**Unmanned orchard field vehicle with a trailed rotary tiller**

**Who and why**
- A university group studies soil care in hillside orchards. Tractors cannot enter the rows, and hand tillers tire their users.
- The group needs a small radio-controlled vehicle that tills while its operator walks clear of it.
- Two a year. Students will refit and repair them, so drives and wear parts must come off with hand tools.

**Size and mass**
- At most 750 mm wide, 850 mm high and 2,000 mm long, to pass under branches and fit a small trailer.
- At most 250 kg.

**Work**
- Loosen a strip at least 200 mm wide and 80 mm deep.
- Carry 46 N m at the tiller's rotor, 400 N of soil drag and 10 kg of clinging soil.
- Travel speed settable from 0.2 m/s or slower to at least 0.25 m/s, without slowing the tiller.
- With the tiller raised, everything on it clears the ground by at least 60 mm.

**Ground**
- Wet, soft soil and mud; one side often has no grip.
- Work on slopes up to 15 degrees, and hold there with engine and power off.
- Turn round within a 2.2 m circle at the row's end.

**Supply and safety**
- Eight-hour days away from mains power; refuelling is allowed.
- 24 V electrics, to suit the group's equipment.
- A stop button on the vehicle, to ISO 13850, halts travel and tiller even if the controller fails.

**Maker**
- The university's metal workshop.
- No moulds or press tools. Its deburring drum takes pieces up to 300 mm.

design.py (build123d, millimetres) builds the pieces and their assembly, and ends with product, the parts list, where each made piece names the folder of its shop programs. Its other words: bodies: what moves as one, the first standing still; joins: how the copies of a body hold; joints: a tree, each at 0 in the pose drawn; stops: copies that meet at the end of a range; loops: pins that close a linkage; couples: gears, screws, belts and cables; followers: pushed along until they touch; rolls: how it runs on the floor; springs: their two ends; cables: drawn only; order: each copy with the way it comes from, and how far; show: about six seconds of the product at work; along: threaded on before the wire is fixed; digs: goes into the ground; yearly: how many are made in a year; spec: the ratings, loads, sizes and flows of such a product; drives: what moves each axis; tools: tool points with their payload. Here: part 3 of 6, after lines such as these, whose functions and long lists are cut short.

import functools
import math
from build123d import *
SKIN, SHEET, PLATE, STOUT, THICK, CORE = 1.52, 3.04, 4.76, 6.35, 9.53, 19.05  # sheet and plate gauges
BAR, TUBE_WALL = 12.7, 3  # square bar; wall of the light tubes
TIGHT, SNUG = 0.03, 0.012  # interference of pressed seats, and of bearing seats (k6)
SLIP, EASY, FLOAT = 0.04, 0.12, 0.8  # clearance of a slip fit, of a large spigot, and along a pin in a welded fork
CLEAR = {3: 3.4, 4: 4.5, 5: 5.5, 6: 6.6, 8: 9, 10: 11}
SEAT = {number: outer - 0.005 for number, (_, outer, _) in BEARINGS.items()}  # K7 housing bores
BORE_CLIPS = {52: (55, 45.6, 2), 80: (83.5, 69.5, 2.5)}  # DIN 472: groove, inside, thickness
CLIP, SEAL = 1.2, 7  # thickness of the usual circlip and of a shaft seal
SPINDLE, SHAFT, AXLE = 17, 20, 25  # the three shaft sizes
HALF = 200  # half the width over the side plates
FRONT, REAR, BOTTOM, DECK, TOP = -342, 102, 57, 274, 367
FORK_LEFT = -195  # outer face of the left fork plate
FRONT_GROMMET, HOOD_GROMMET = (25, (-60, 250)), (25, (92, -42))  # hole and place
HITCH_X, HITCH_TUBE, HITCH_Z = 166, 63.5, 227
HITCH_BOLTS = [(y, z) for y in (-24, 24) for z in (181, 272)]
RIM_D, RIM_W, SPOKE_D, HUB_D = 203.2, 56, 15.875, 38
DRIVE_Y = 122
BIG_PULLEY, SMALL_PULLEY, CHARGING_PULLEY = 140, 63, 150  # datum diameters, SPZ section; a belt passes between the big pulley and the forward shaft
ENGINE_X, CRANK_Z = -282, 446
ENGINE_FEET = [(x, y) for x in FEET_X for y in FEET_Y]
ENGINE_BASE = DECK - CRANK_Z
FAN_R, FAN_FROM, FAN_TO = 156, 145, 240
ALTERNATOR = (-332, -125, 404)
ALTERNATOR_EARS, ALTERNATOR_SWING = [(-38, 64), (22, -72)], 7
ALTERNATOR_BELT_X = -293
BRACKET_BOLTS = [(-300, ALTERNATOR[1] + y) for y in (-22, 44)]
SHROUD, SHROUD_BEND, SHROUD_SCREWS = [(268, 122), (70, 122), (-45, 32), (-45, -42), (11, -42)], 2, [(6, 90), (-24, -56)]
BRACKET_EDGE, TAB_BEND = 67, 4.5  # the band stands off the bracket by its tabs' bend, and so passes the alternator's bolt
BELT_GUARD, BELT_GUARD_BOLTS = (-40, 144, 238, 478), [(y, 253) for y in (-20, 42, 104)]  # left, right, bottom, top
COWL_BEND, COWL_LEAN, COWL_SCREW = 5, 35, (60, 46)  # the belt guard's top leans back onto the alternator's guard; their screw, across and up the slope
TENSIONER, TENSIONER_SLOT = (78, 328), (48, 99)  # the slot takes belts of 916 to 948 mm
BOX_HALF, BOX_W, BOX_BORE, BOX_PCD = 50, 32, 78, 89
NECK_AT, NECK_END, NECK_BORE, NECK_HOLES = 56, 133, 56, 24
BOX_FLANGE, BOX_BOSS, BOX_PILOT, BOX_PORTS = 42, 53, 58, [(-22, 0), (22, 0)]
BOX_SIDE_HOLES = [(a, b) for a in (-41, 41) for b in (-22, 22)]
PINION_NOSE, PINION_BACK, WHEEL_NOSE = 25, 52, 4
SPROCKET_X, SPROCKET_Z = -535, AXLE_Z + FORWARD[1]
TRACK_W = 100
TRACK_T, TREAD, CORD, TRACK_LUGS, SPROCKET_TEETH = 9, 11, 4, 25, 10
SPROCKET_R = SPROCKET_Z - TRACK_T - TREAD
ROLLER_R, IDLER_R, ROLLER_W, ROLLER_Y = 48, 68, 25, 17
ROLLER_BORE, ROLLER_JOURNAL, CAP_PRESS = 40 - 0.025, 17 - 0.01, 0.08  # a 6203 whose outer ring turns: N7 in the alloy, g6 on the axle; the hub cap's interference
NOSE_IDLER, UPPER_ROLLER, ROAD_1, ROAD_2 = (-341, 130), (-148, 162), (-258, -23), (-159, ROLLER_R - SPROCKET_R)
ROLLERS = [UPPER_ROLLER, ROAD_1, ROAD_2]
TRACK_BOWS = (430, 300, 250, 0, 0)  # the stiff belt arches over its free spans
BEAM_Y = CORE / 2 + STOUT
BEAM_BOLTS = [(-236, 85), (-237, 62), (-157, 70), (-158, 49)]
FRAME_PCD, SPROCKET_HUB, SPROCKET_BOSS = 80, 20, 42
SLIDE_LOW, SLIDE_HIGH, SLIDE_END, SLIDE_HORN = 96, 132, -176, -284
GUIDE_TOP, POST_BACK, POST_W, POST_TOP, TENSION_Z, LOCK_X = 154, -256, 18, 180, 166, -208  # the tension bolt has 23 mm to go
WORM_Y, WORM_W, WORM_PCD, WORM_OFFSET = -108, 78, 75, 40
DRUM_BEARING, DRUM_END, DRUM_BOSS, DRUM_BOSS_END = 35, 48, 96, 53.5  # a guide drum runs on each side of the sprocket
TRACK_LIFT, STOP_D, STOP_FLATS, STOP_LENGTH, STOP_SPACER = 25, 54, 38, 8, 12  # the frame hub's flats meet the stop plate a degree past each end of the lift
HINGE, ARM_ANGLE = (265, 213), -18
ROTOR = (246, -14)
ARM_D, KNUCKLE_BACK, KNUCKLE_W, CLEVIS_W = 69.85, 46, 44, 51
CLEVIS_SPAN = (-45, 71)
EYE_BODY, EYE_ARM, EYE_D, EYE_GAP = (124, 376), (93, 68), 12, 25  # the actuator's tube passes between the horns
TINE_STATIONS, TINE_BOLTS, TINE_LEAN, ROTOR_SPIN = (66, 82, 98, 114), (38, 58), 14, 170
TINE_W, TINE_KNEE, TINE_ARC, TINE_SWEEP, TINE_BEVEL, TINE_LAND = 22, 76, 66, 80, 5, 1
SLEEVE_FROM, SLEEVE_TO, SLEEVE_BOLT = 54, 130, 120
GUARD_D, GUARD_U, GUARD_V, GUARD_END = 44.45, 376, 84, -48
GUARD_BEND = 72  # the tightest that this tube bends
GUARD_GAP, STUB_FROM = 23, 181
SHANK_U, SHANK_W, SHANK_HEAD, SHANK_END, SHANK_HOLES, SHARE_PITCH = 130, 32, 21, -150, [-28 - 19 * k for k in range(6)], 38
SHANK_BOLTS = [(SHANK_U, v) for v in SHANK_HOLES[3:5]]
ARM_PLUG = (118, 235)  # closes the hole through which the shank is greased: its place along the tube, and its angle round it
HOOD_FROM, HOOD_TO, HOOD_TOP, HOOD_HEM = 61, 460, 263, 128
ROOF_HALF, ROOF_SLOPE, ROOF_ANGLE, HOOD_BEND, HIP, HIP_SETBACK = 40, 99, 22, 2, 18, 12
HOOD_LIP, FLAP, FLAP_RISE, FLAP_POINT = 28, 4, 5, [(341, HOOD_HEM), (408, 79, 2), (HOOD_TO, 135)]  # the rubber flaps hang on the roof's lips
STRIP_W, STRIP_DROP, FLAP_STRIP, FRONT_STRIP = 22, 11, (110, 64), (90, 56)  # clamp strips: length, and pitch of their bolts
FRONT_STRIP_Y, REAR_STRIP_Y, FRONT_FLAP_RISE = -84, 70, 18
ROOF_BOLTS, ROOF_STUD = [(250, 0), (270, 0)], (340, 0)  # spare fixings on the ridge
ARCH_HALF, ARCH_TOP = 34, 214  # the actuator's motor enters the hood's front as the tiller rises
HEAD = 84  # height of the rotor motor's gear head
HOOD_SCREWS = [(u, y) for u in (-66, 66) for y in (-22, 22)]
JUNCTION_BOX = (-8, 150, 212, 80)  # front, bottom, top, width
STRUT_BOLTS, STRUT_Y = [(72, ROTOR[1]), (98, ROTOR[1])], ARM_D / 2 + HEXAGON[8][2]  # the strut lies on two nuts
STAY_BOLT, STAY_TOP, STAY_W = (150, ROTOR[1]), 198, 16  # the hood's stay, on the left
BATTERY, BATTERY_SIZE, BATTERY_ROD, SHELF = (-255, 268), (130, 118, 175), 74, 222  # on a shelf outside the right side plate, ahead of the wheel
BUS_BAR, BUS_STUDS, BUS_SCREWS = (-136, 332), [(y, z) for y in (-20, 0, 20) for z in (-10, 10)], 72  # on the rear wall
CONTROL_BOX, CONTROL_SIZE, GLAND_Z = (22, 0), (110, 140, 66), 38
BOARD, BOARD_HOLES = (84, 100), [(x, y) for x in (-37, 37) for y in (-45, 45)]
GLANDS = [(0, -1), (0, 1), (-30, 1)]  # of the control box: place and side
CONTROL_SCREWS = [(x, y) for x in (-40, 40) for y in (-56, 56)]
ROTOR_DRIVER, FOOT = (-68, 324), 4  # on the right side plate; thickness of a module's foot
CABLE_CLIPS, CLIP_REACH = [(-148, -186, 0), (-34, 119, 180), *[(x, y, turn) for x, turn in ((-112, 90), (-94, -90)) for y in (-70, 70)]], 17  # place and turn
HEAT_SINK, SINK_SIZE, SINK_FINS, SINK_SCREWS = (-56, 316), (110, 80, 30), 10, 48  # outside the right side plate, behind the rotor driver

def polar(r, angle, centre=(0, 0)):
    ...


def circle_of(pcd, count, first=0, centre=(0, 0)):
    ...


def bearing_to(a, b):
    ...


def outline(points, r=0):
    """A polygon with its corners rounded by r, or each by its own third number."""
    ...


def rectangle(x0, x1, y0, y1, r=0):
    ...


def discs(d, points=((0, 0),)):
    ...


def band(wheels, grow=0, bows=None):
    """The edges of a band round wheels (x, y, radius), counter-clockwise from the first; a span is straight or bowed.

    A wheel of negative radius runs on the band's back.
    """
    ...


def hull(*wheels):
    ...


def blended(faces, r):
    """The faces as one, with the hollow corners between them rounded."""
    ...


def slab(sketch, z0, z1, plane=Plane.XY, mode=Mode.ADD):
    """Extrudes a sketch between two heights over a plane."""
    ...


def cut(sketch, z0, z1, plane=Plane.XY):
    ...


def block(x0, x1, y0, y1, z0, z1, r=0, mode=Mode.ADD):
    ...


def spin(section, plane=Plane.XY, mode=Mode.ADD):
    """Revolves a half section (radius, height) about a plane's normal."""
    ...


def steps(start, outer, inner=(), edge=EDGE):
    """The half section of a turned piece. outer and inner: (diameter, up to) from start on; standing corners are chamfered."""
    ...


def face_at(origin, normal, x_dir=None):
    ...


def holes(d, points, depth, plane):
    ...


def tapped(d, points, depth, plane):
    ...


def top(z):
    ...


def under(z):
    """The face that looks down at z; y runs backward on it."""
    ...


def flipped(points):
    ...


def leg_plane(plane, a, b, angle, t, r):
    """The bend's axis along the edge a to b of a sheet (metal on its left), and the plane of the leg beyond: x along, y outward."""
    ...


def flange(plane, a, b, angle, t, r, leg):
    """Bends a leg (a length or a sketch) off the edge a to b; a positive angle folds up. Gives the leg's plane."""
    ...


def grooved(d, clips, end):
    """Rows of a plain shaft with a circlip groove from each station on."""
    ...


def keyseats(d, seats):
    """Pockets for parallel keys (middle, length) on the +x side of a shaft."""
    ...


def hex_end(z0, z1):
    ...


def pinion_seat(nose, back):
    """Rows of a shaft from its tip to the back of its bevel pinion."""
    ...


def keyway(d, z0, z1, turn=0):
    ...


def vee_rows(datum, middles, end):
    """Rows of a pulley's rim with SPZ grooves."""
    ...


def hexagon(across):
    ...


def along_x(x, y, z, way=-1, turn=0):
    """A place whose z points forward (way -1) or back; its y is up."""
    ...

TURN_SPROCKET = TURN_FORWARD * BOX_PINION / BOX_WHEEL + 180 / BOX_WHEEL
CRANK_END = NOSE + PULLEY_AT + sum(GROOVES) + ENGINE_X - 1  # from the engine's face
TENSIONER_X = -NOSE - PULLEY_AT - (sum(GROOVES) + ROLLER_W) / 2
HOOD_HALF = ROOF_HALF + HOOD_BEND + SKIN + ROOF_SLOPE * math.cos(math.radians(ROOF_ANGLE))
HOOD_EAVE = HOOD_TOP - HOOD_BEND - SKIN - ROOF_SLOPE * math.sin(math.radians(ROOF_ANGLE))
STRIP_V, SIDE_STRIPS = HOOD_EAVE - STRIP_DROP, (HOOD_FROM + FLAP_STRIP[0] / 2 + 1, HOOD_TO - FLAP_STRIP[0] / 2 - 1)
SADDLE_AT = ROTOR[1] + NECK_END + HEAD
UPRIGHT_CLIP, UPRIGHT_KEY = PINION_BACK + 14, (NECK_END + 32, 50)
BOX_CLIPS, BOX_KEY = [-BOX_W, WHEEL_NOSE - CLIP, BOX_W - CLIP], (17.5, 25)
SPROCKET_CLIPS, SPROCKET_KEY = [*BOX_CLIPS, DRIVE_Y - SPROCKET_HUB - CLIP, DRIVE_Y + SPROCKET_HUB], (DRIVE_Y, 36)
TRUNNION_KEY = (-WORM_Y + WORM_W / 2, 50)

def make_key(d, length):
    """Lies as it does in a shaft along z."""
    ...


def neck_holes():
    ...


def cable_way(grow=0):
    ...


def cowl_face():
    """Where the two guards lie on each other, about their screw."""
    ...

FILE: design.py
def make_belt_guard():
    """Covers the drive belts and carries their tensioner in a slot; as seen from behind."""
    (left, right, bottom, high), r = BELT_GUARD, COWL_BEND
    sill, roof, wing = ALTERNATOR[2] + SHROUD[-1][1], ALTERNATOR[2] + SHROUD[0][1], ALTERNATOR[1] + BRACKET_EDGE + 3
    half, ear, depth = (high - DECK) / 2 - 6, roof - (high + DECK) / 2, ENGINE_X - FRONT - 2 * r - PLATE - 2
    with BuildPart() as part:
        slab(outline([(left, bottom, 6), (right, bottom, 6), (right, high), (wing, high), (wing, sill + 6, 3), (left, sill + 6)]), 0, PLATE)
        side = flange(Plane.XY, (right, DECK + 6), (right, high - 6), 90, PLATE, r, outline([(half, 0), (half, depth), (-ear, depth, 3), (-ear, 26, 3), (-half, 0)]))
        flange(side, (half, depth), (-half, depth), 90, PLATE, r, outline([(half, 0), (half, 30), (14 - half, 30), (-half, 56), (-half - 30, 56, 3), (-half - 30, 0, 3)]))  # closes the gap to the crankcase
        flange(Plane.XY, (right, high), (wing, high), COWL_LEAN, PLATE, r, COWL_SCREW[1] + 10)
        flange(Plane.XY, (left, sill), (left, DECK + 6), 90, PLATE, r, 50)
        cut(hull(*[(y, TENSIONER[1], CLEAR[10] / 2) for y in TENSIONER_SLOT]), 0, PLATE)
        cut(discs(CLEAR[6], BELT_GUARD_BOLTS), 0, PLATE)
        cut(discs(CLEAR[5]), 0, PLATE, Plane(along_x(FRONT - PLATE, 0, 0, 1).inverse() * cowl_face()))
    return part.part


def make_alternator_guard():
    """A back plate that follows the crankcase, and a band folded forward round the belt, to the bracket and under the belt guard; as seen from behind."""
    r, (far, crest, *_, toe), lean = SHROUD_BEND, SHROUD, math.radians(COWL_LEAN)
    depth = ENGINE_X - ALTERNATOR[0] - STOUT
    leg, width = depth - r - TAB_BEND - SKIN, (far[0] - crest[0]) / 2 - r
    brow = ENGINE_X - r - FRONT - COWL_BEND - ((ALTERNATOR[2] + far[1] - BELT_GUARD[3]) * math.sin(lean) + r + SKIN - COWL_BEND) / math.cos(lean)
    with BuildPart() as part:
        slab(outline([*SHROUD, (toe[0], 57), (58, 84), (far[0], 84)]), 0, SKIN)
        roof = flange(Plane.XY, (far[0] - r, far[1]), (crest[0] + r, crest[1]), -90, SKIN, r, brow)
        flange(roof, (width, brow), (-width, brow), COWL_LEAN - 90, SKIN, r, 20)
        for a, b, screw in zip(SHROUD[1:], SHROUD[2:], (SHROUD_SCREWS[0], None, SHROUD_SCREWS[1])):
            half = math.dist(a, b) / 2 - r
            beyond = BRACKET_EDGE + 5 - toe[0] if b == toe else 0  # the floor runs on under the belt
            wall = flange(Plane.XY, polar(r, bearing_to(a, b), a), polar(r, bearing_to(b, a), b), -90, SKIN, r, rectangle(-half - beyond, half, 0, leg))
            if screw:
                s = wall.to_local_coords(Vector(screw)).X
                flange(wall, (s + 11, leg), (s - 11, leg), 90, SKIN, TAB_BEND, 13)
        holes(CLEAR[5], flipped(SHROUD_SCREWS), SKIN, under(-depth))
        cut(discs(CLEAR[5]), -SKIN, 0, Plane(along_x(ENGINE_X, *ALTERNATOR[1:], 1).inverse() * cowl_face()))
    return part.part


def make_tensioner_stub():
    """z runs back from the roller's front face."""
    foot = FRONT - TENSIONER_X
    with BuildPart() as part:
        spin(steps(foot, [(30, -1), (22, 3), *grooved(ROLLER_JOURNAL, [15], 19)]))
        tapped(10, [(0, 0)], 16, under(foot))
    return part.part


def make_alternator_bracket():
    """About the alternator's axis, as seen from behind; the lower ear swings in a slot to tension the belt. It is the front of the alternator's guard too."""
    r, (upper, lower) = 7, ALTERNATOR_EARS
    foot = DECK - ALTERNATOR[2] + STOUT + r
    swing = [polar(math.dist(upper, lower), bearing_to(upper, lower) + way * ALTERNATOR_SWING, upper) for way in (-1, 0, 1)]
    with BuildSketch() as slot:
        SlotArc(Edge.make_three_point_arc(*swing), CLEAR[8] + 0.4)
    with BuildPart() as part:
        slab(outline([(-36, foot), (60, foot), (60, foot + 12), (BRACKET_EDGE, SHROUD[-1][1], 20), (BRACKET_EDGE, 130, 5), (-50, 72, 12), (-54, 0, 20)]), 0, STOUT)
        flange(Plane.XY, (-36, foot), (60, foot), 90, STOUT, r, 32)
        cut(discs(72), 0, STOUT)
        cut(discs(CLEAR[8], [upper]), 0, STOUT)
        cut(discs(5, SHROUD_SCREWS), 0, STOUT)
        cut(slot.sketch, 0, STOUT)
        holes(CLEAR[8], [(y - ALTERNATOR[1], x - ALTERNATOR[0]) for x, y in BRACKET_BOLTS], STOUT, face_at((0, DECK - ALTERNATOR[2], 0), (0, -1, 0)))
    return part.part


def make_battery_shelf():
    """Welded to the right side plate by its floor and two cheeks; its upper face is z = 0."""
    r, flat, half = 3, BATTERY_ROD + 6, BATTERY[1] - HALF
    cheek = [(-half, 0), (half, 0), (half, 64), (half - 10, 64, 4), (-half, 18, 4)]
    with BuildPart() as part:
        block(-flat, flat, -half, half, -SHEET, 0)
        flange(top(-SHEET), (flat, -half), (flat, half), -90, SHEET, r, outline(cheek))
        flange(top(-SHEET), (-flat, half), (-flat, -half), -90, SHEET, r, mirror_x(cheek))
        cut(discs(CLEAR[6], circle_of(2 * BATTERY_ROD, 2)), -SHEET, 0)
        cut(discs(50), -SHEET, 0)  # drains it
    return part.part


def make_battery_tray():
    """Locates the battery on its shelf."""
    x, y = BATTERY_SIZE[0] / 2 + 0.3, BATTERY_SIZE[1] / 2 + 0.3
    with BuildPart() as part:
        block(-BATTERY_ROD - 10, BATTERY_ROD + 10, -y - 5, y + 5, 0, PLATE, 6)
        block(-x, x, -y, y, 0, PLATE, 5, Mode.SUBTRACT)
        cut(discs(CLEAR[6], circle_of(2 * BATTERY_ROD, 2)), 0, PLATE)
    return part.part


def make_battery_clamp():
    with BuildPart() as part:
        block(-BATTERY_ROD - 10, BATTERY_ROD + 10, -12, 12, 0, PLATE, 4)
        cut(discs(CLEAR[6], circle_of(2 * BATTERY_ROD, 2)), 0, PLATE)
    return part.part


# ================================================================ engine: x runs back from its front face, z up from the crankshaft
CRANK_PLANE = Plane.YZ
NEAR = Plane.XZ  # heights over it run to the left


def crankcase():
    return outline([(-112, ENGINE_BASE + 10), (112, ENGINE_BASE + 10), (112, 14, 12), (66, 40), (-66, 40), (-112, 14, 12)])


def make_engine():
    pockets = [(x, x + 22, z, z + h) for x in (68, 94, 120) for z, h in ((-138, 20), (-114, 24), (-58, 24), (-30, 34))] + [(10, 62, -138, -96), (10, 34, -30, 4), (38, 64, -30, 4)]
    mounts, boss = [(53, -146), (124, -146)], [(133, -23)]
    with BuildPart() as part:
        block(8, 140, -143, 143, ENGINE_BASE, ENGINE_BASE + 14, 10)
        holes(CLEAR[10], ENGINE_FEET, 14, top(ENGINE_BASE + 14))
        slab(crankcase(), 0, FAN_FROM, CRANK_PLANE)
        spin(steps(0, [(AXLE + 0.2, 20), (40.4, 60)], edge=0), CRANK_PLANE, Mode.SUBTRACT)
        block(28, 124, -50, 50, 40, 205, 20)  # barrel
        block(18, 134, -60, 60, 205, 258, 10)  # head
        block(30, 122, -44, 44, 258, 300, 16)  # rocker cover
        block(50, 100, 60, 85, 205, 240, 6)  # exhaust port
        block(134, 188, 5, 45, 208, 244, 6)  # inlet pipe
        slab(Sketch([rectangle(x - 10, x + 10, -156, -48, 3) for x, _ in mounts]), 92, 102)  # tank brackets and their bolts
        slab(Sketch([Pos(*p) * hexagon(13) for p in mounts]), 87, 92)
        slab(Sketch([rectangle(14, 54, -88, -36, 6), *discs(26, [(123, -74)]).faces()]), 112, 120, NEAR)  # governor cover and oil filler
        add([Solid.extrude(top(z).location * rectangle(16, 136, -64, 64, 16), (0, 0, 4)) for z in range(48, 200, 12)])  # fins
        cut(Sketch([rectangle(*p, 3) for p in pockets]), 106, 112, NEAR)  # between the ribs
        slab(discs(13, boss), 106, 116, NEAR)
        cut(discs(6, boss), 106, 116, NEAR)
        slab(Sketch([Pos(x, -80) * hexagon(9) for x in (21, 47)]), 120, 124, NEAR)  # the governor cover's screws, and the speed knob
        slab(discs(20, [(27, -47)]), 120, 130, NEAR)
    return part.part


def make_crankshaft():
    with BuildPart() as part:
        spin(steps(-59.8, [(40, -20.2), (AXLE, 0.2), (32, 3), (AXLE, CRANK_END)], [(0, CRANK_END - 24), (8, CRANK_END)], edge=0))
        with Locations((0, 0, 23)):
            add(make_key(AXLE, 36))
    return part.part

def fan_section(more=0):
    return outline([(0, FAN_FROM), (FAN_R + more, FAN_FROM), (FAN_R + more, FAN_FROM + 8), (FAN_R - 3 + more, FAN_FROM + 10), (FAN_R - 5 + more, FAN_TO - 8, 26), (90, FAN_TO), (0, FAN_TO)])


def make_fan_housing():
    with BuildPart() as part:
        spin(fan_section(), CRANK_PLANE)
        for a in (150, 200):
            slab(discs(10, [polar(FAN_R - 2, a)]), FAN_FROM + 8, FAN_FROM + 20, CRANK_PLANE)
        slab(hexagon(10), FAN_R - 6, FAN_R + 2, face_at((174, 0, 0), (0, *polar(1, 160))))
    return part.part


def make_recoil_starter():
    with BuildPart() as part:
        spin(outline([(0, FAN_TO), (72, FAN_TO), (70, FAN_TO + 52, 8), (0, FAN_TO + 52)]), CRANK_PLANE)
        slots = [Rot(a, 0, 0) * Solid.make_box(11, 6, 8, Plane((FAN_TO + x, -3, 66))) for a in range(-60, 61, 10) for x in (5, 19, 33)]
        add(slots, mode=Mode.SUBTRACT)
        slab(discs(20, [(FAN_TO + 36, 12)]), 60, 96, NEAR)  # rope guide and grip
        slab(outline([(FAN_TO + 8, 20), (FAN_TO + 74, 12), (FAN_TO + 76, 32), (FAN_TO + 10, 42)], 5), 94, 112, NEAR)
    return part.part


def make_fuel_tank():
    with BuildPart() as part:
        block(-8, 216, -208, -84, 102, 284)
        fillet(part.edges().filter_by(Axis.X), 36)
        fillet(part.faces().filter_by(Axis.X).edges(), 18)
        slab(rectangle(-211, -81, 102, 287, 38), 4, 7, CRANK_PLANE)  # seam
        slab(rectangle(32, 62, 270, 301, 4), 100, 103, NEAR)  # top stay and stud
        slab(discs(5, [(145, -104)]), 270, 299)
        spin(steps(77, [(7, 92), (14, 103)], edge=0), Plane((32, -150, 0)))  # fuel cock
        slab(discs(46, [(102, -142)]), 280, 290)
        spin(outline([(0, 290), (33, 290), (33, 312, 6), (0, 314)]), Plane((102, -142, 0)))  # cap
        cut(discs(8, circle_of(70, 10, 0, (102, -142))), 290, 314)
        spin(fan_section(3), CRANK_PLANE, Mode.SUBTRACT)
    return part.part


def make_air_cleaner():
    with BuildPart() as part:
        spin(steps(142, [(84, 88, 232), (98, 240), (66, 248), (98, 262), (90, 266), (104, 292), (104, 80, 304), (12, 312)], edge=1.5), Plane((232, 25, 0)))
        block(234, 242, -28, -16, 226, 246)  # the bowl's clip
        block(134, 188, 5, 45, 208, 244, 6, Mode.SUBTRACT)
        spin(fan_section(), CRANK_PLANE, Mode.SUBTRACT)
    return part.part


def make_muffler():
    with BuildPart() as part:
        slab(rectangle(85, 185, 140, 265, 34), -24, 126, CRANK_PLANE)
        slab(discs(28, [(20, 200)]), -215, -180, NEAR)
        cut(discs(24, [(20, 200)]), -215, -190, NEAR)
    return part.part


def make_governor_servo():
    """Sets the engine's speed, and with it the speed of travel."""
    with BuildPart() as part:
        slab(rectangle(40, 110, -62, -14, 5), -146, -112, NEAR)
        slab(discs(26, [(58, -38)]), -152, -146, NEAR)
    return part.part


def make_injection_pump():
    with BuildPart() as part:
        spin(steps(14, [(20, 28), (30, 56), (18, 72), (12, 84)]), Plane((97, -128, 0)))
        slab(discs(18, [(97, 42)]), 68, 148, NEAR)
        cut(crankcase(), 0, FAN_FROM, CRANK_PLANE)
    return part.part


def make_dipstick():
    with BuildPart() as part:
        slab(discs(24, [(123, -74)]), 120, 128, NEAR)
        slab(hull((123, -62, 4), (123, -86, 4)), 128, 142, NEAR)
    return part.part


def make_drain_plug():
    with BuildPart() as part:
        slab(Pos(75, -147) * hexagon(15), 112, 126, NEAR)
    return part.part


def make_release_lever():
    with BuildPart() as part:
        slab(outline([(30, 268), (30, 282), (20, 300), (22, 320, 4), (4, 320, 4), (6, 296), (18, 268)]), -5, 5, NEAR)
    return part.part


def make_alternator():
    """z runs forward from its mounting face."""
    with BuildPart() as part:
        spin(steps(0, [(112, 124, 8), (124, 24), (118, 36), (124, 60), (116, 104, 79)], [(17.2, 12), (30.4, 40), (0, 79)]))
        for x, y in ALTERNATOR_EARS:
            slab(hull((-x, y, 11), (-0.6 * x, 0.6 * y, 16)), 0, 14)
        block(20, 52, 36, 62, 14, 72, 4)  # regulator and terminal
        spin(steps(48, [(20, 60), (12, 66)]), face_at((0, 44, 26), (1, 0, 0)))
        add([Rot(0, 0, a) * Solid.make_box(10, 9, 12, Plane((55, -4.5, z))) for a in range(-162, 30, 16) for z in (10, 41)], mode=Mode.SUBTRACT)
        holes(8, [(-x, y) for x, y in ALTERNATOR_EARS], 14, top(14))
    return part.part


def make_alternator_rotor():
    """z runs back from the mounting face."""
    groove = ALTERNATOR_BELT_X - ALTERNATOR[0]
    with BuildPart() as part:
        spin(steps(-39.8, [(30, -12.2), (17, 2), (26, groove - 8), *vee_rows(SMALL_PULLEY, [groove], groove + 7)]))
    return part.part


# ================================================================ electrics
def make_battery():
    x, y, z = BATTERY_SIZE
    with BuildPart() as part:
        block(-x / 2, x / 2, -y / 2, y / 2, 0, z, 6)
        slab(discs(24, [(45, -38), (45, 38)]), z, z + 18)  # the posts, under their boots
    return part.part


def make_isolator():
    """Its shoulder lies on the side plate's inner face, at z = 0; the key stands outside."""
    with BuildPart() as part:
        spin(steps(-26, [(38, 0), (22, 16), (12, 20)]))
        block(-10, 10, -3, 3, 20, 42, 2)
        slab(discs(8, circle_of(20, 2)), -36, -26)
    return part.part


def make_bus_bar():
    with BuildPart() as part:
        block(-BUS_SCREWS / 2 - 6, BUS_SCREWS / 2 + 6, -20, 20, 0, FOOT, 4)
        block(-30, 30, -19, 19, FOOT, 12, 2)
        slab(discs(6, BUS_STUDS), 12, 24)
        slab(Sketch([Pos(*p) * hexagon(10) for p in BUS_STUDS]), 15, 20)
        cut(discs(CLEAR[4], circle_of(BUS_SCREWS, 2)), 0, FOOT)
    return part.part


def make_charging_clamp():
    """The insulated spring clamp of the charging lead, standing on its handles."""
    with BuildPart() as part:
        slab(outline([(-27, 0), (-15, 0), (-3, 46, 3), (19, 0), (33, 0), (30, 14, 4), (4, 66, 5), (-12, 66, 5)]), -9, 9, NEAR)
        slab(discs(7, [(-4, 56)]), -10, 10, NEAR)
    return part.part


def make_control_box():
    x, y, z = CONTROL_SIZE
    with BuildPart() as part:
        block(-x / 2, x / 2, -y / 2, y / 2, 0, z - 12, 6)
        block(3 - x / 2, x / 2 - 3, 3 - y / 2, y / 2 - 3, 3, z, 3, Mode.SUBTRACT)
        slab(discs(9, lid_screws()), 3, z - 12)
        slab(discs(8, BOARD_HOLES), 3, 11)
        holes(3, lid_screws(), 12, top(z - 12))
        holes(3, BOARD_HOLES, 8, top(11))
        holes(CLEAR[4], CONTROL_SCREWS, 3, top(3))
        for wall in gland_faces():
            slab(discs(27), -8, -3, wall)
            holes(20, [(0, 0)], 8, wall)
    return part.part


def gland_faces():
    return [face_at((x, way * CONTROL_SIZE[1] / 2, GLAND_Z), (0, way, 0)) for x, way in GLANDS]


def lid_screws():
    return [(a * (CONTROL_SIZE[0] / 2 - 6), b * (CONTROL_SIZE[1] / 2 - 6)) for a in (-1, 1) for b in (-1, 1)]


def make_control_lid():
    x, y, _ = CONTROL_SIZE
    with BuildPart() as part:
        block(-x / 2, x / 2, -y / 2, y / 2, 0, 12, 6)
        block(3 - x / 2, x / 2 - 3, 3 - y / 2, y / 2 - 3, 0, 9, 3, Mode.SUBTRACT)
        slab(discs(9, lid_screws()), 0, 9)
        holes(CLEAR[3], lid_screws(), 12, top(12))
    return part.part


def make_radio_receiver():
    with BuildPart() as part:
        block(-20, 20, -13, 13, 0, 12, 2)
        block(-18, -10, -10, 10, 5, 12, mode=Mode.SUBTRACT)  # its plugs
    return part.part


def make_gland(d=20, bore=12):
    with BuildPart() as part:
        spin(steps(-8, [(d, 0), (d - 1, 6), (d + 4, 20), (d + 4, d - 2, 27)], edge=0))
        slab(hexagon(d + 4), 0, 4)
        cut(discs(bore), -8, 27)
    return part.part


def make_grommet(hole, wall):
    with BuildPart() as part:
        spin(steps(-2, [(hole + 2, hole + 6, 0), (hole, wall), (hole + 6, hole + 2, wall + 2)], [(hole - 6, wall + 2)], edge=0))
    return part.part


def make_edge_trim():
    with BuildPart() as part:
        slab(cable_way(), 0, PLATE)
        for z in (-1, PLATE):
            slab(cable_way(3), z, z + 1)
        cut(cable_way(-1.5), -1, PLATE + 1)
    return part.part


def make_heat_sink():
    width, length, height = SINK_SIZE
    with BuildPart() as part:
        block(-width / 2, width / 2, -length / 2, length / 2, 0, FOOT)
        with Locations((0, 0, (FOOT + height) / 2)), GridLocations((width - 2) / (SINK_FINS - 1), 0, SINK_FINS, 1):
            Box(2, length, height - FOOT)
        cut(discs(CLEAR[4], circle_of(SINK_SCREWS, 2)), 0, FOOT)
    return part.part


def make_cable_clip():
    with BuildPart() as part:
        block(-6, 6, 0, CLIP_REACH + 6, 0, FOOT)
        slab(discs(15, [(0, 7.6)]), -6, 6, Plane.YZ)
        cut(discs(12, [(0, 7.6)]), -6, 6, Plane.YZ)
        cut(discs(CLEAR[4], [(0, CLIP_REACH)]), 0, FOOT)
    return part.part


def make_controller_board():
    with BuildPart() as part:
        block(-BOARD[0] / 2, BOARD[0] / 2, -BOARD[1] / 2, BOARD[1] / 2, 0, 1.6)
        cut(discs(3.2, BOARD_HOLES), 0, 1.6)
    return part.part


@functools.cache
def make_module(width, length, height, reach, fins=0):
    """A potted driver, contactor, fuse holder or connector block on a foot with two screw holes."""
    with BuildPart() as part:
        block(-width / 2, width / 2, -length / 2, length / 2, 0, height, 3)
        block(-9, 9, -reach - 6, reach + 6, 0, FOOT, 3)
        cut(discs(CLEAR[4], [(0, -reach), (0, reach)]), 0, FOOT)
        for k in range(fins):
            x = (k - (fins - 1) / 2) * width / (fins + 1)
            block(x - 2, x + 2, -length / 2, length / 2, height - 7, height, mode=Mode.SUBTRACT)
    return part.part


@functools.cache
def make_panel_part(hole, collar, head, out, depth):
    """A button or socket in a plate: its face is z = 0, its own nut lies behind the plate."""
    with BuildPart() as part:
        spin(steps(-depth, [(hole, 0), (collar, 3), (head, out)]))
    return part.part


def make_panel_nut(d):
    with BuildPart() as part:
        slab(hexagon(d + 5), 0, 3)
        cut(discs(d), 0, 3)
    return part.part


def make_lift_plug():
    with BuildPart() as part:
        spin(steps(-14, [(20, 0), (30, 4), (26, 12), (29, 26), (25, 44), (25, 14, 52)]))
    return part.part


# ================================================================ crawler, about the sprocket's axis as seen from the left
def make_beam_plate():
    with BuildPart() as part:
        slab(blended([outline([(-258, 50, 3), (-78, 31), (-44, -28), (20, 48), (-40, 92, 20), (-255, 112, 3)]), discs(108)], 20), 0, STOUT)
        cut(discs(48), 0, STOUT)
        cut(discs(6, circle_of(FRAME_PCD, 6)), 0, STOUT)
        cut(discs(CLEAR[8], [*BEAM_BOLTS, (-179, 89), (-183, 58)]), 0, STOUT)
    return part.part


def make_track_core():
    """Carries the rollers, and guides the idler's slide."""
    shape = [(-255, 52), (-288, 12, 10), (-283, -46, 18), (-118, -58, 26), (-118, 150, 10), (-128, 186, 14), (-168, 186, 14), (-174, GUIDE_TOP, 6), (POST_BACK, GUIDE_TOP, 3),
             (POST_BACK, POST_TOP, 3), (POST_BACK - POST_W, POST_TOP, 3), (POST_BACK - POST_W, SLIDE_HIGH), (SLIDE_END + 10, SLIDE_HIGH, 3), (SLIDE_END + 10, SLIDE_LOW, 3), (-255, SLIDE_LOW)]
    with BuildPart() as part:
        slab(outline(shape), 0, CORE)
        cut(discs(22, ROLLERS), 0, CORE)
        cut(discs(CLEAR[8], BEAM_BOLTS), 0, CORE)
        holes(10, [(TENSION_Z, CORE / 2)], POST_W, face_at((POST_BACK, 0, 0), (1, 0, 0)))
        holes(8, [(LOCK_X, -CORE / 2)], GUIDE_TOP - SLIDE_HIGH, face_at((0, GUIDE_TOP, 0), (0, 1, 0)))
    return part.part


def make_idler_slide():
    x, y = NOSE_IDLER
    shape = [(SLIDE_END, SLIDE_LOW, 4), (SLIDE_END, SLIDE_HIGH - 0.6, 4), (SLIDE_HORN, SLIDE_HIGH - 0.6, 3), (SLIDE_HORN, POST_TOP - 4, 3), (SLIDE_HORN - 18, POST_TOP - 4, 3),
             (x - 28, y + 24, 20), (x - 28, y - 26, 20), (-280, SLIDE_LOW)]
    with BuildPart() as part:
        slab(outline(shape), 0, CORE)
        cut(discs(22, [NOSE_IDLER]), 0, CORE)
    return part.part


def make_roller_axle():
    shoulder = ROLLER_Y + 3
    with BuildPart() as part:
        spin(steps(-shoulder - 16, [*grooved(ROLLER_JOURNAL, [-shoulder - 13], -shoulder), (22 + TIGHT, shoulder), *grooved(ROLLER_JOURNAL, [shoulder + 12], shoulder + 16)]))
    return part.part


def roller_blank(radius):
    spin(steps(0, [(2 * radius - 4, 2 * radius, 2), (2 * radius, ROLLER_W - 2), (2 * radius, 2 * radius - 4, ROLLER_W)], [(30, 3), (ROLLER_BORE, ROLLER_W)]))


def make_roller():
    with BuildPart() as part:
        roller_blank(ROLLER_R)
        cut(Face(Wire.make_circle(ROLLER_R - 9), [Wire.make_circle(28)]), ROLLER_W - 7, ROLLER_W)
    return part.part


def idler_pocket():
    with BuildSketch() as sketch:
        Circle(IDLER_R - 12)
        Circle(29, mode=Mode.SUBTRACT)
        add(outline([(8, 0), polar(90, 30, (8, 0)), polar(90, -30, (8, 0))]), mode=Mode.INTERSECT)
        fillet(sketch.vertices(), 5)
    return sketch.sketch


def make_nose_idler():
    with BuildPart() as part:
        roller_blank(IDLER_R)
        cut(Sketch([Rot(0, 0, 60 * k) * idler_pocket().face() for k in range(6)]), ROLLER_W - 14, ROLLER_W)
    return part.part


def make_hub_cap():
    with BuildPart() as part:
        spin(steps(15, [(ROLLER_BORE + CAP_PRESS, ROLLER_W - 1), (26, 18, ROLLER_W + 4)], [(32, 21), (0, ROLLER_W + 4)]))
    return part.part


def frame_hub(outer, inner):
    """The flange, the seat of the frame's bearing, and the journal of the guide drum."""
    journal = grooved(55 + SNUG, [DRUM_END], DRUM_END + 6)
    spin(steps(BEAM_Y, [(96, BEAM_Y + 10), (61, DRUM_BEARING), *journal, *outer], [(SEAT[6005], SPROCKET_HUB + CLIP + 12), (36, 37), *inner], edge=0.6))
    holes(CLEAR[6], circle_of(FRAME_PCD, 6), 10, top(BEAM_Y + 10))


def make_frame_hub():
    end = DRIVE_Y - BOX_FLANGE - STOP_SPACER
    with BuildPart() as part:
        frame_hub([(STOP_D, end)], [(AXLE + 3, end)])
        cut(Sketch([rectangle(-STOP_D, STOP_D, way * STOP_FLATS / 2, way * STOP_D) for way in (-1, 1)]), end - STOP_LENGTH, end)
    return part.part


def make_lift_trunnion():
    end = WORM_W - WORM_Y
    with BuildPart() as part:
        frame_hub([(30, -WORM_Y), (SHAFT, end)], [(0, end)])
        keyseats(SHAFT, [TRUNNION_KEY])
    return part.part


def make_stop_plate():
    """Its window lets the frame hub's flats turn through the crawler's lift and no further."""
    with BuildSketch() as window:
        for angle in (1, -TRACK_LIFT - 1):
            Rectangle(2 * STOP_D, STOP_FLATS, rotation=angle)
        Circle(STOP_D / 2 + 1, mode=Mode.INTERSECT)
    with BuildPart() as part:
        block(-42, 42, -42, 42, 0, STOUT, 10)
        cut(window.sketch, 0, STOUT)
        cut(discs(CLEAR[6], circle_of(BOX_PCD, 4, 45)), 0, STOUT)
    return part.part


def make_guide_drum():
    """Carries the track beside the sprocket, and guides its lugs as the rollers do; its bearing lies between a shoulder and a circlip."""
    d, (groove, _, thick) = 2 * SPROCKET_R, BORE_CLIPS[80]
    with BuildPart() as part:
        spin(steps(ROLLER_Y, [(d - 4, d, ROLLER_Y + 2), (d, DRUM_END - 2), (d, d - 4, DRUM_END), (DRUM_BOSS, DRUM_BOSS_END)],
                   [(d - 24, DRUM_BEARING - 2), (74, DRUM_BEARING), (SEAT[6911], DRUM_END), (groove, DRUM_END + thick + 0.15), (SEAT[6911], DRUM_BOSS_END)], edge=0.7))
    return part.part


def make_sprocket():
    with BuildPart() as part:
        slab(discs(2 * SPROCKET_R), -BAR / 2, BAR / 2)
        cut(discs(30, circle_of(2 * SPROCKET_R - 10, SPROCKET_TEETH)), -BAR / 2, BAR / 2)
        cut(discs(SPROCKET_BOSS + 0.2), -BAR / 2, BAR / 2)
    return part.part


def make_sprocket_hub():
    with BuildPart() as part:
        spin(steps(-SPROCKET_HUB, [(SPROCKET_BOSS, SPROCKET_HUB)], [(AXLE + SLIP, SPROCKET_HUB)]))
        keyway(AXLE, -SPROCKET_HUB, SPROCKET_HUB)
    return part.part


def make_sprocket_shaft():
    with BuildPart() as part:
        spin(steps(-BOX_BOSS, grooved(AXLE + SNUG, SPROCKET_CLIPS, DRIVE_Y + SPROCKET_HUB + CLIP + 12)))
        keyseats(AXLE, [BOX_KEY, SPROCKET_KEY])
    return part.part


def make_track():
    wheels = [(0, 0, SPROCKET_R), (*UPPER_ROLLER, ROLLER_R), (*NOSE_IDLER, IDLER_R), (*ROAD_1, ROLLER_R), (*ROAD_2, ROLLER_R)]
    cord, half = Wire(band(wheels, CORD, TRACK_BOWS)), TRACK_W / 2
    step = 360 / SPROCKET_TEETH
    first = math.radians((TURN_SPROCKET + 90) % step + step) * (SPROCKET_R + CORD)
    spots = [(first / cord.length + k / TRACK_LUGS) % 1 for k in range(TRACK_LUGS)]
    places = [Plane(origin=cord @ s, x_dir=cord % s, z_dir=(0, 0, 1)).location for s in spots]
    level = lambda y, points: Wire.make_polygon([(x, y, z) for x, z in points])
    vee = lambda w, z: [(-w - 4, -z), (w - 4, -z), (w + 4, 0), (w - 4, z), (-w - 4, z), (4 - w, 0)]
    tread = Solid.make_loft([level(-1, vee(17, half - 0.5)), level(CORD - TRACK_T - TREAD, vee(6, half - 7))], ruled=True)
    guide = Solid.make_loft([level(y, [(-w, -z), (w, -z), (w, z), (-w, z)]) for y, w, z in ((1, 10.5, 15), (CORD + 16, 6, 12))], ruled=True)
    with BuildPart() as part:
        slab(Face(Wire(band(wheels, TRACK_T, TRACK_BOWS)), [Wire(band(wheels, 0, TRACK_BOWS))]), -half, half)
        add([place * lug for place in places for lug in (tread, guide)])
        cut(rectangle(ROAD_2[0] - 20, ROAD_2[0] + 20, -SPROCKET_Z - 2, -SPROCKET_Z), -half, half)
    return part.part


def make_lift_reducer():
    """Size 40 worm reducer; z runs to the left from its inner end."""
    face = -FORK_LEFT - STOUT + WORM_Y
    with BuildPart() as part:
        slab(blended([discs(98), rectangle(12, 70, -46, 74, 4)], 6), 4, face - 6)
        slab(discs(86), face - 6, face)
        cut(discs(30.3), 0, face)
        cut(discs(40.4), 30, 48)
        holes(6, circle_of(WORM_PCD, 4, 45), 14, top(face))
    return part.part


def make_lift_reducer_output():
    """The hollow shaft, with the ring nut and the disc springs of its torque limiter."""
    with BuildPart() as part:
        spin(steps(-12, [(46, -4), (58, 3), (30, 30.2), (40, 47.8), (30, WORM_W)], [(32, 0), (SHAFT, WORM_W)]))
        keyway(SHAFT, 0, WORM_W)
    return part.part


def make_lift_gearhead():
    with BuildPart() as part:
        block(-34, 34, -34, 34, 0, 8, 6)
        block(-39, 39, -39, 39, 8, 74, 4)
        cut(Face(rectangle(-41, 41, -41, 41).outer_wire(), [rectangle(-38, 38, -38, 38, 3).outer_wire()]), 17, 19)
        holes(8, circle_of(90, 4, 45), 4, top(74))
    return part.part


def make_lift_motor():
    with BuildPart() as part:
        spin(steps(0, [(72, 4), (68, 92)], edge=1.2))
        spin(steps(30, [(15, 42)]), face_at((0, 0, 72), (-1, 0, 0)))  # cable gland
    return part.part


# ================================================================ tiller: x along the arm from its hinge, y across it, z to the left
def mirror_x(points):
    return outline([(-p[0], *p[1:]) for p in points])


def make_clevis_back():
    """Lies on the hitch plate; y is the height over the hinge."""
    with BuildPart() as part:
        block(-CLEVIS_W - 3, CLEVIS_W + 3, *CLEVIS_SPAN, 0, STOUT, 3)
        cut(discs(CLEAR[10], [(y, z - HINGE[1]) for y, z in HITCH_BOLTS]), 0, STOUT)
    return part.part


def make_clevis_cheek():
    """About the hinge."""
    back = HITCH_X + THICK + STOUT - HINGE[0]
    with BuildPart() as part:
        slab(outline([(back, -38), (back + 4, -38), (back + 16, -26, 10), (26, -26, 24), (26, 26, 24), (back + 16, 26, 10), (back + 4, 38), (back, 38)]), 0, STOUT)
        cut(discs(SHAFT), 0, STOUT)
    return part.part


def make_knuckle():
    """A U whose back faces the arm's tube; y is the height over the hinge."""
    r, low, high = 7, ROTOR[1] - 44, ROTOR[1] + 44
    eye, half = KNUCKLE_BACK - STOUT - r, KNUCKLE_W - STOUT - r
    leg = [(-44, 0), (44, 0), (44, eye + 22, 22), (-12, eye + 22, 22), (-44, 22)]
    with BuildPart() as part:
        block(-half, half, low, high, 0, STOUT)
        flange(Plane.XY, (half, low), (half, high), 90, STOUT, r, mirror_x(leg))
        flange(Plane.XY, (-half, high), (-half, low), 90, STOUT, r, outline(leg))
        cut(discs(8, [(0, ROTOR[1])]), 0, STOUT)  # vents the tube
        holes(SHAFT, [(0, KNUCKLE_BACK)], 2 * KNUCKLE_W, face_at((KNUCKLE_W, 0, 0), (1, 0, 0)))
    return part.part


def make_hinge_pin():
    with BuildPart() as part:
        spin(steps(-CLEVIS_W - 6, [*grooved(SHAFT - 0.1, [-CLEVIS_W - FLOAT - CLIP], CLEVIS_W), (25, CLEVIS_W + 6)]))
    return part.part


def make_eye_pin():
    """Takes a DIN 6799 E-clip of size 9."""
    cheek = EYE_GAP + STOUT
    with BuildPart() as part:
        spin(steps(-cheek - 6, [(EYE_D - 0.05, -cheek - FLOAT - 1.15), (9, -cheek - FLOAT), (EYE_D - 0.05, cheek), (18, cheek + 4)]))
    return part.part


def make_e_clip():
    with BuildPart() as part:
        spin(steps(0, [(18.8, 1.1)], [(9, 1.1)], edge=0))
        cut(outline([(0, -3.8), (0, 3.8), (-4, 3.8), (-10, 6), (-10, -6), (-4, -3.8)]), 0, 1.1)
    return part.part


def shank_slot():
    return rectangle(-THICK / 2 - 0.4, THICK / 2 + 0.4, SHANK_U - SHANK_W / 2 - 3, SHANK_U + SHANK_W / 2 + 3, 3.5)


def arm_plug_face():
    u, angle = ARM_PLUG
    return face_at((*polar(ARM_D / 2, angle), u), (*polar(1, angle), 0), (0, 0, 1))


def make_arm_tube():
    end = ROTOR[0] - BOX_HALF - THICK
    with BuildPart() as part:
        spin(steps(KNUCKLE_BACK, [(ARM_D, end)], [(ARM_D - 2 * PLATE, end)], edge=0))
        holes(CLEAR[8], [(0, u) for u, _ in STRUT_BOLTS], 8, face_at((ARM_D / 2, 0, 0), (1, 0, 0)))
        holes(CLEAR[8], [(0, 0)], 8, face_at((-ARM_D / 2, 0, STAY_BOLT[0]), (-1, 0, 0)))
        holes(8, [(0, 0)], 8, arm_plug_face())
        cut(shank_slot(), -ARM_D, ARM_D, Plane.XZ)
    return part.part


def make_arm_flange():
    with BuildPart() as part:
        block(-52, 52, -39, 39, 0, THICK, 8)
        cut(discs(CLEAR[8], BOX_SIDE_HOLES), 0, THICK)
    return part.part


def make_horn():
    u, v = EYE_ARM
    foot = ROTOR[1] + math.sqrt((ARM_D / 2) ** 2 - EYE_GAP**2)
    with BuildPart() as part:
        slab(outline([(u - 30, foot), (u + 30, foot), (u + 15, v + 16, 14), (u - 20, v + 16, 14)]), 0, STOUT)
        cut(discs(EYE_D + 0.2, [EYE_ARM]), 0, STOUT)
    return part.part


def make_shank_lug():
    foot, end = ROTOR[1] - math.sqrt(ARM_D**2 - THICK**2) / 2, SHANK_BOLTS[1][1] - 12
    with BuildPart() as part:
        slab(outline([(SHANK_U - 26, foot), (SHANK_U + 26, foot), (SHANK_U + 15, foot - 12), (SHANK_U + 15, end, 6), (SHANK_U - 15, end, 6), (SHANK_U - 15, foot - 12)]), 0, THICK)
        cut(discs(8, SHANK_BOLTS), 0, THICK)
    return part.part


def make_shank():
    front, back, slant = SHANK_U - SHANK_W / 2, SHANK_U + SHANK_W / 2, SHANK_W / 2 * math.tan(math.radians(SHARE_PITCH))
    with BuildPart() as part:
        slab(outline([(front, SHANK_HEAD, 3), (back, SHANK_HEAD, 3), (back, SHANK_END + slant), (front, SHANK_END - slant)]), 0, THICK)
        cut(discs(CLEAR[8], [(SHANK_U, v) for v in SHANK_HOLES]), 0, THICK)
    return part.part


def make_share():
    """The foot: a flat middle under the shank, and a wing bent down on each side. It opens the strip that the tines leave."""
    wing = [(-22, 0), (22, 0), (22, 40), (10, 40)]
    with BuildPart() as part:
        slab(outline([(-42, 0), (-22, -9), (22, -9), (22, 9), (-22, 9)]), -SHEET, 0)
        base = Plane.XY.offset(-SHEET)
        flange(base, (-22, -9), (22, -9), -14, SHEET, 3, mirror_x(wing))
        flange(base, (22, 9), (-22, 9), -14, SHEET, 3, outline(wing))
    return part.part


def make_guard_tube():
    with BuildPart() as part:
        with BuildLine() as path:
            FilletPolyline((ROTOR[0] + GUARD_GAP, GUARD_V), (GUARD_U, GUARD_V), (GUARD_U, GUARD_END), radius=GUARD_BEND)
        with BuildSketch(face_at((ROTOR[0] + GUARD_GAP, GUARD_V, 0), (1, 0, 0))):
            Circle(GUARD_D / 2)
            Circle(GUARD_D / 2 - TUBE_WALL, mode=Mode.SUBTRACT)
        sweep(path=path.line)
    return part.part


def make_guard_stub():
    with BuildPart() as part:
        spin(steps(STUB_FROM, [(GUARD_D, ROTOR[0] - GUARD_GAP)], [(GUARD_D - 2 * TUBE_WALL, ROTOR[0] - GUARD_GAP)], edge=0))
    return part.part


def make_guard_strap():
    """Bridges the two tubes past the neck."""
    with BuildPart() as part:
        block(STUB_FROM + 4, GUARD_U - GUARD_BEND - 4, GUARD_V - 12, GUARD_V + 12, 0, THICK, 4)
    return part.part


def make_guard_web():
    """Joins the guard to its flange, and ends in the skid."""
    face, tube = ROTOR[0] + BOX_HALF + THICK, GUARD_U - GUARD_D / 2
    shape = [(face, GUARD_V - GUARD_BEND), (tube, GUARD_V - GUARD_BEND), (tube, GUARD_END), (tube + GUARD_D, GUARD_END), (tube + 34, -74, 10), (310, -98, 2), (338, -58), (338, -40, 5), (face, -40)]
    with BuildPart() as part:
        slab(outline(shape), -THICK / 2, THICK / 2)
    return part.part


def cross_drilled(d, stations):
    holes(8.2, [(0, z) for z in stations], d, face_at((d / 2, 0, 0), (1, 0, 0)))


def make_rotor_shaft():
    with BuildPart() as part:
        spin(steps(-SLEEVE_TO, [(AXLE - 0.1, 0.5 - SLEEVE_FROM), *grooved(AXLE + SNUG, BOX_CLIPS, SLEEVE_FROM - 0.5), (AXLE - 0.1, SLEEVE_TO)]))
        keyseats(AXLE, [BOX_KEY])
        cross_drilled(AXLE, [-SLEEVE_BOLT, SLEEVE_BOLT])
    return part.part


def make_upright_shaft():
    with BuildPart() as part:
        spin(steps(PINION_NOSE - 3, [*pinion_seat(PINION_NOSE, PINION_BACK), *grooved(SHAFT + SNUG, [UPRIGHT_CLIP], NECK_END + 62)]))
        hex_end(PINION_NOSE, PINION_BACK + 0.3)
        keyseats(SHAFT, [UPRIGHT_KEY])
    return part.part


def make_rotor_sleeve():
    with BuildPart() as part:
        spin(steps(SLEEVE_FROM, [(HUB_D, SLEEVE_TO)], [(AXLE, SLEEVE_TO)]))
        cross_drilled(HUB_D, [SLEEVE_BOLT])
    return part.part


def make_tine_holder():
    with BuildPart() as part:
        slab(outline([(10, -15), (TINE_BOLTS[1] + 13, -15, 4), (TINE_BOLTS[1] + 13, 15, 4), (10, 15)]), 0, THICK)
        cut(discs(HUB_D), 0, THICK)
        cut(discs(8, [(x, 0) for x in TINE_BOLTS]), 0, THICK)
    return part.part


def blade_plane(hand):
    return leg_plane(Plane.XY, (TINE_KNEE, -TINE_W / 2), (TINE_KNEE, TINE_W / 2), hand * TINE_LEAN, PLATE, 12)[2]


def tine(hand):
    """A sickle blade that leans to one side; its outer edge cuts."""
    centre, inner, edge = (TINE_ARC, 4), TINE_ARC - TINE_W / 2, TINE_ARC + TINE_W / 2 + TINE_BEVEL
    with BuildSketch() as blade:
        with Locations(centre):
            Circle(edge)
            Circle(inner, mode=Mode.SUBTRACT)
        add(outline([centre, *[polar(2 * edge, 180 - TINE_SWEEP * f, centre) for f in (0, 0.5, 1)]]), mode=Mode.INTERSECT)
        add(rectangle(-TINE_W / 2, TINE_W / 2, 0, centre[1]))
    with BuildPart() as part:
        slab(outline([(25, -TINE_W / 2, 3), (TINE_KNEE, -TINE_W / 2), (TINE_KNEE, TINE_W / 2), (25, TINE_W / 2, 3)]), 0, PLATE)
        leg = flange(Plane.XY, (TINE_KNEE, -TINE_W / 2), (TINE_KNEE, TINE_W / 2), hand * TINE_LEAN, PLATE, 12, blade.sketch)
        wedge = outline([(edge - TINE_BEVEL + 0.2, PLATE), (edge, TINE_LAND), (edge + 1, TINE_LAND), (edge + 1, PLATE + 1), (edge - TINE_BEVEL + 0.2, PLATE + 1)])
        pivot = Plane(leg.location * Pos(*centre) * Rot(0, 0, 175 - TINE_SWEEP))
        revolve(pivot.location * Plane.XZ.location * wedge, Axis(pivot.origin, pivot.z_dir), TINE_SWEEP + 5, mode=Mode.SUBTRACT)
        cut(discs(CLEAR[8], [(x, 0) for x in TINE_BOLTS]), 0, PLATE)
    return part.part


def make_left_tine():
    return tine(1)


def make_right_tine():
    return tine(-1)


def make_rotor_motor():
    """Right-angle gear head and motor; z runs up the upright shaft, x back along the arm."""
    with BuildPart() as part:
        block(-40, 40, -40, 40, 0, HEAD, 6)
        slab(discs(49.96), -3, 0)
        spin(steps(40, [(74, 62), (78, 164), (68, 180)]), face_at((0, 0, 46), (1, 0, 0)))
        cut(discs(30.3), -3, 66)
        cut(discs(38.4), 20, 44)
        holes(CLEAR[8], neck_holes(), HEAD, top(HEAD))
    return part.part


def make_rotor_motor_output():
    with BuildPart() as part:
        spin(steps(-2, [(30, 20.2), (38, 43.8), (30, 65.8)], [(SHAFT, 65.8)]))
        keyway(SHAFT, -2, 66)
    return part.part


def make_hood_saddle():
    """A hat between the gear head and the roof."""
    r, flat = 3, 42
    rise = HOOD_TOP - SKIN - SADDLE_AT
    with BuildPart() as part:
        block(-flat, flat, -34, 34, 0, SHEET)
        for way in (-1, 1):
            wall = flange(Plane.XY, (way * flat, -34 * way), (way * flat, 34 * way), 90, SHEET, r, rise - 2 * (r + SHEET))
            flange(wall, (34, rise - 2 * (r + SHEET)), (-34, rise - 2 * (r + SHEET)), -90, SHEET, r, 26)
        cut(discs(CLEAR[8], neck_holes()), 0, SHEET)
        holes(CLEAR[6], HOOD_SCREWS, SHEET, top(rise))
    return part.part


def strip_bolts(strip, *middles):
    """The bolts of clamp strips, along the lip and from the eaves' height."""
    return [p for middle in middles for p in circle_of(strip[1], 2, 0, (middle, -STRIP_DROP))]

def make_hood():
    """The roof, with a lip on each side; x along the arm, z up from the roof's underside."""
    ridge, half = HOOD_FROM + HIP_SETBACK, (HOOD_TO - HOOD_FROM - HIP_SETBACK) / 2
    with BuildPart() as part:
        block(ridge, HOOD_TO, -ROOF_HALF, ROOF_HALF, 0, SKIN)
        for way in (-1, 1):
            ends = [(ridge, way * ROOF_HALF), (HOOD_TO, way * ROOF_HALF)][::-way]
            slope = flange(Plane.XY, *ends, -ROOF_ANGLE, SKIN, HOOD_BEND, outline([(way * s, w) for s, w in ((-half, 0), (half, 0), (half, ROOF_SLOPE), (-half - HIP_SETBACK, ROOF_SLOPE))]))
            eave = [(way * half, ROOF_SLOPE), (-way * (half + HIP_SETBACK), ROOF_SLOPE)][::way]
            flange(slope, *eave, ROOF_ANGLE - 90, SKIN, HOOD_BEND, HOOD_LIP)
        cut(discs(CLEAR[6], [(ROTOR[0] + u, y) for u, y in HOOD_SCREWS] + [*ROOF_BOLTS, ROOF_STUD]), 0, SKIN)
        cut(discs(CLEAR[5], [(u, STRIP_V + SKIN - HOOD_TOP) for u, _ in strip_bolts(FLAP_STRIP, *SIDE_STRIPS)]), -HOOD_HALF - 1, HOOD_HALF + 1, Plane.XZ)
    return part.part


def gable(stretch, below):
    """The end of the roof over the eaves."""
    rise = (HOOD_TOP - SKIN - 0.3 - HOOD_EAVE - below) * stretch
    return [(HOOD_HALF - SKIN - 0.3, 0), (ROOF_HALF, rise), (-ROOF_HALF, rise), (SKIN + 0.3 - HOOD_HALF, 0)]


def hood_arch(more=0):
    return hull((0, ARCH_TOP - ARCH_HALF - HOOD_EAVE, ARCH_HALF + more), (0, -HOOD_EAVE, ARCH_HALF + more))


def make_hood_front():
    """As seen from behind, about the eaves' height; its lip runs down to the stay and to the junction's housing."""
    half, stay, low = HOOD_HALF - SKIN - 0.3, STAY_TOP - 24 - HOOD_EAVE, JUNCTION_BOX[1] - HOOD_EAVE
    with BuildPart() as part:
        slab(outline([(-half, 0), (-half, -HOOD_LIP), (-STRUT_Y - 12, stay, 6), (0, stay), (0, low), (half, low, 10), (half, 0)]), 0, SKIN)
        flange(Plane.XY, (half, 0), (-half, 0), HIP, SKIN, HOOD_BEND, outline(gable(1 / math.cos(math.radians(HIP)), 1.2)))
        cut(discs(HOOD_GROMMET[0], HOOD_GROMMET[1:]), 0, SKIN)  # for the motor's cable
        cut(hood_arch(), 0, SKIN)
        cut(discs(CLEAR[5], [(y, v - HOOD_EAVE) for y, v in tab_screws()] + strip_bolts(FRONT_STRIP, FRONT_STRIP_Y)), 0, SKIN)
    return part.part


def make_hood_stay():
    """Welded behind the hood's front, and bolted to the arm's left side."""
    head, foot = (HOOD_FROM + SKIN, STAY_TOP), STAY_BOLT
    slope = bearing_to(head, foot)
    seam = STAY_W / 2 / math.cos(math.radians(slope))
    strip = outline([(head[0], head[1] + seam), (head[0], head[1] - seam), *[polar(STAY_W / 2, slope + side, foot) for side in (-90, 90)]])
    with BuildPart() as part:
        slab(blended([strip, discs(22, [foot])], 6), 0, SHEET)
        cut(discs(CLEAR[8], [foot]), 0, SHEET)
    return part.part


def make_hood_rear():
    corner = HOOD_BEND * math.tan(math.radians(ROOF_ANGLE / 2))
    half, ridge = HOOD_HALF - SKIN, HOOD_TOP - SKIN - HOOD_EAVE
    side = [(half, -HOOD_LIP), (half, ridge - (half - ROOF_HALF - corner) * math.tan(math.radians(ROOF_ANGLE)), HOOD_BEND), (ROOF_HALF + corner, ridge, HOOD_BEND)]
    with BuildPart() as part:
        slab(outline(side + [(-p[0], *p[1:]) for p in side[::-1]]), 0, SKIN)
        cut(discs(CLEAR[5], strip_bolts(FLAP_STRIP, -REAR_STRIP_Y, REAR_STRIP_Y)), 0, SKIN)
    return part.part


def flap(start, end, hem, bolts, rise=FLAP_RISE):
    """A rubber skirt, about the eaves' height; hem: its lower corners from start to end, by their height over the hinge."""
    slab(outline([(start, FLAP_RISE), *[(p[0], p[1] - HOOD_EAVE, *p[2:]) for p in hem], (end, rise)]), 0, FLAP)
    cut(discs(CLEAR[5], bolts), 0, FLAP)


def make_side_flap():
    with BuildPart() as part:
        flap(HOOD_FROM, HOOD_TO, [(HOOD_FROM + 5, HOOD_HEM), *FLAP_POINT], strip_bolts(FLAP_STRIP, *SIDE_STRIPS))
    return part.part


def make_front_flap():
    """As seen from behind. It hangs flat and is cut away where the actuator's motor passes."""
    end = ARCH_HALF - 4
    with BuildPart() as part:
        flap(-HOOD_HALF, end, [(8 - HOOD_HALF, HOOD_HEM), (end, HOOD_HEM)], strip_bolts(FRONT_STRIP, FRONT_STRIP_Y), FRONT_FLAP_RISE)
        cut(hood_arch(2), 0, FLAP)
    return part.part


def make_rear_flap():
    low = FLAP_POINT[-1][1]
    with BuildPart() as part:
        flap(-HOOD_HALF, HOOD_HALF, [(-HOOD_HALF, low), (HOOD_HALF, low)], strip_bolts(FLAP_STRIP, -REAR_STRIP_Y, REAR_STRIP_Y))
    return part.part


def clamp_strip(length, pitch):
    with BuildPart() as part:
        block(-length / 2, length / 2, -STRIP_W / 2, STRIP_W / 2, 0, SKIN, 1.5)
        cut(discs(CLEAR[5], circle_of(pitch, 2)), 0, SKIN)
    return part.part


def make_flap_strip():
    return clamp_strip(*FLAP_STRIP)


def make_front_strip():
    return clamp_strip(*FRONT_STRIP)


def tab_screws():
    return [(STRUT_Y + 20, JUNCTION_BOX[1] + v) for v in (14, 36)]
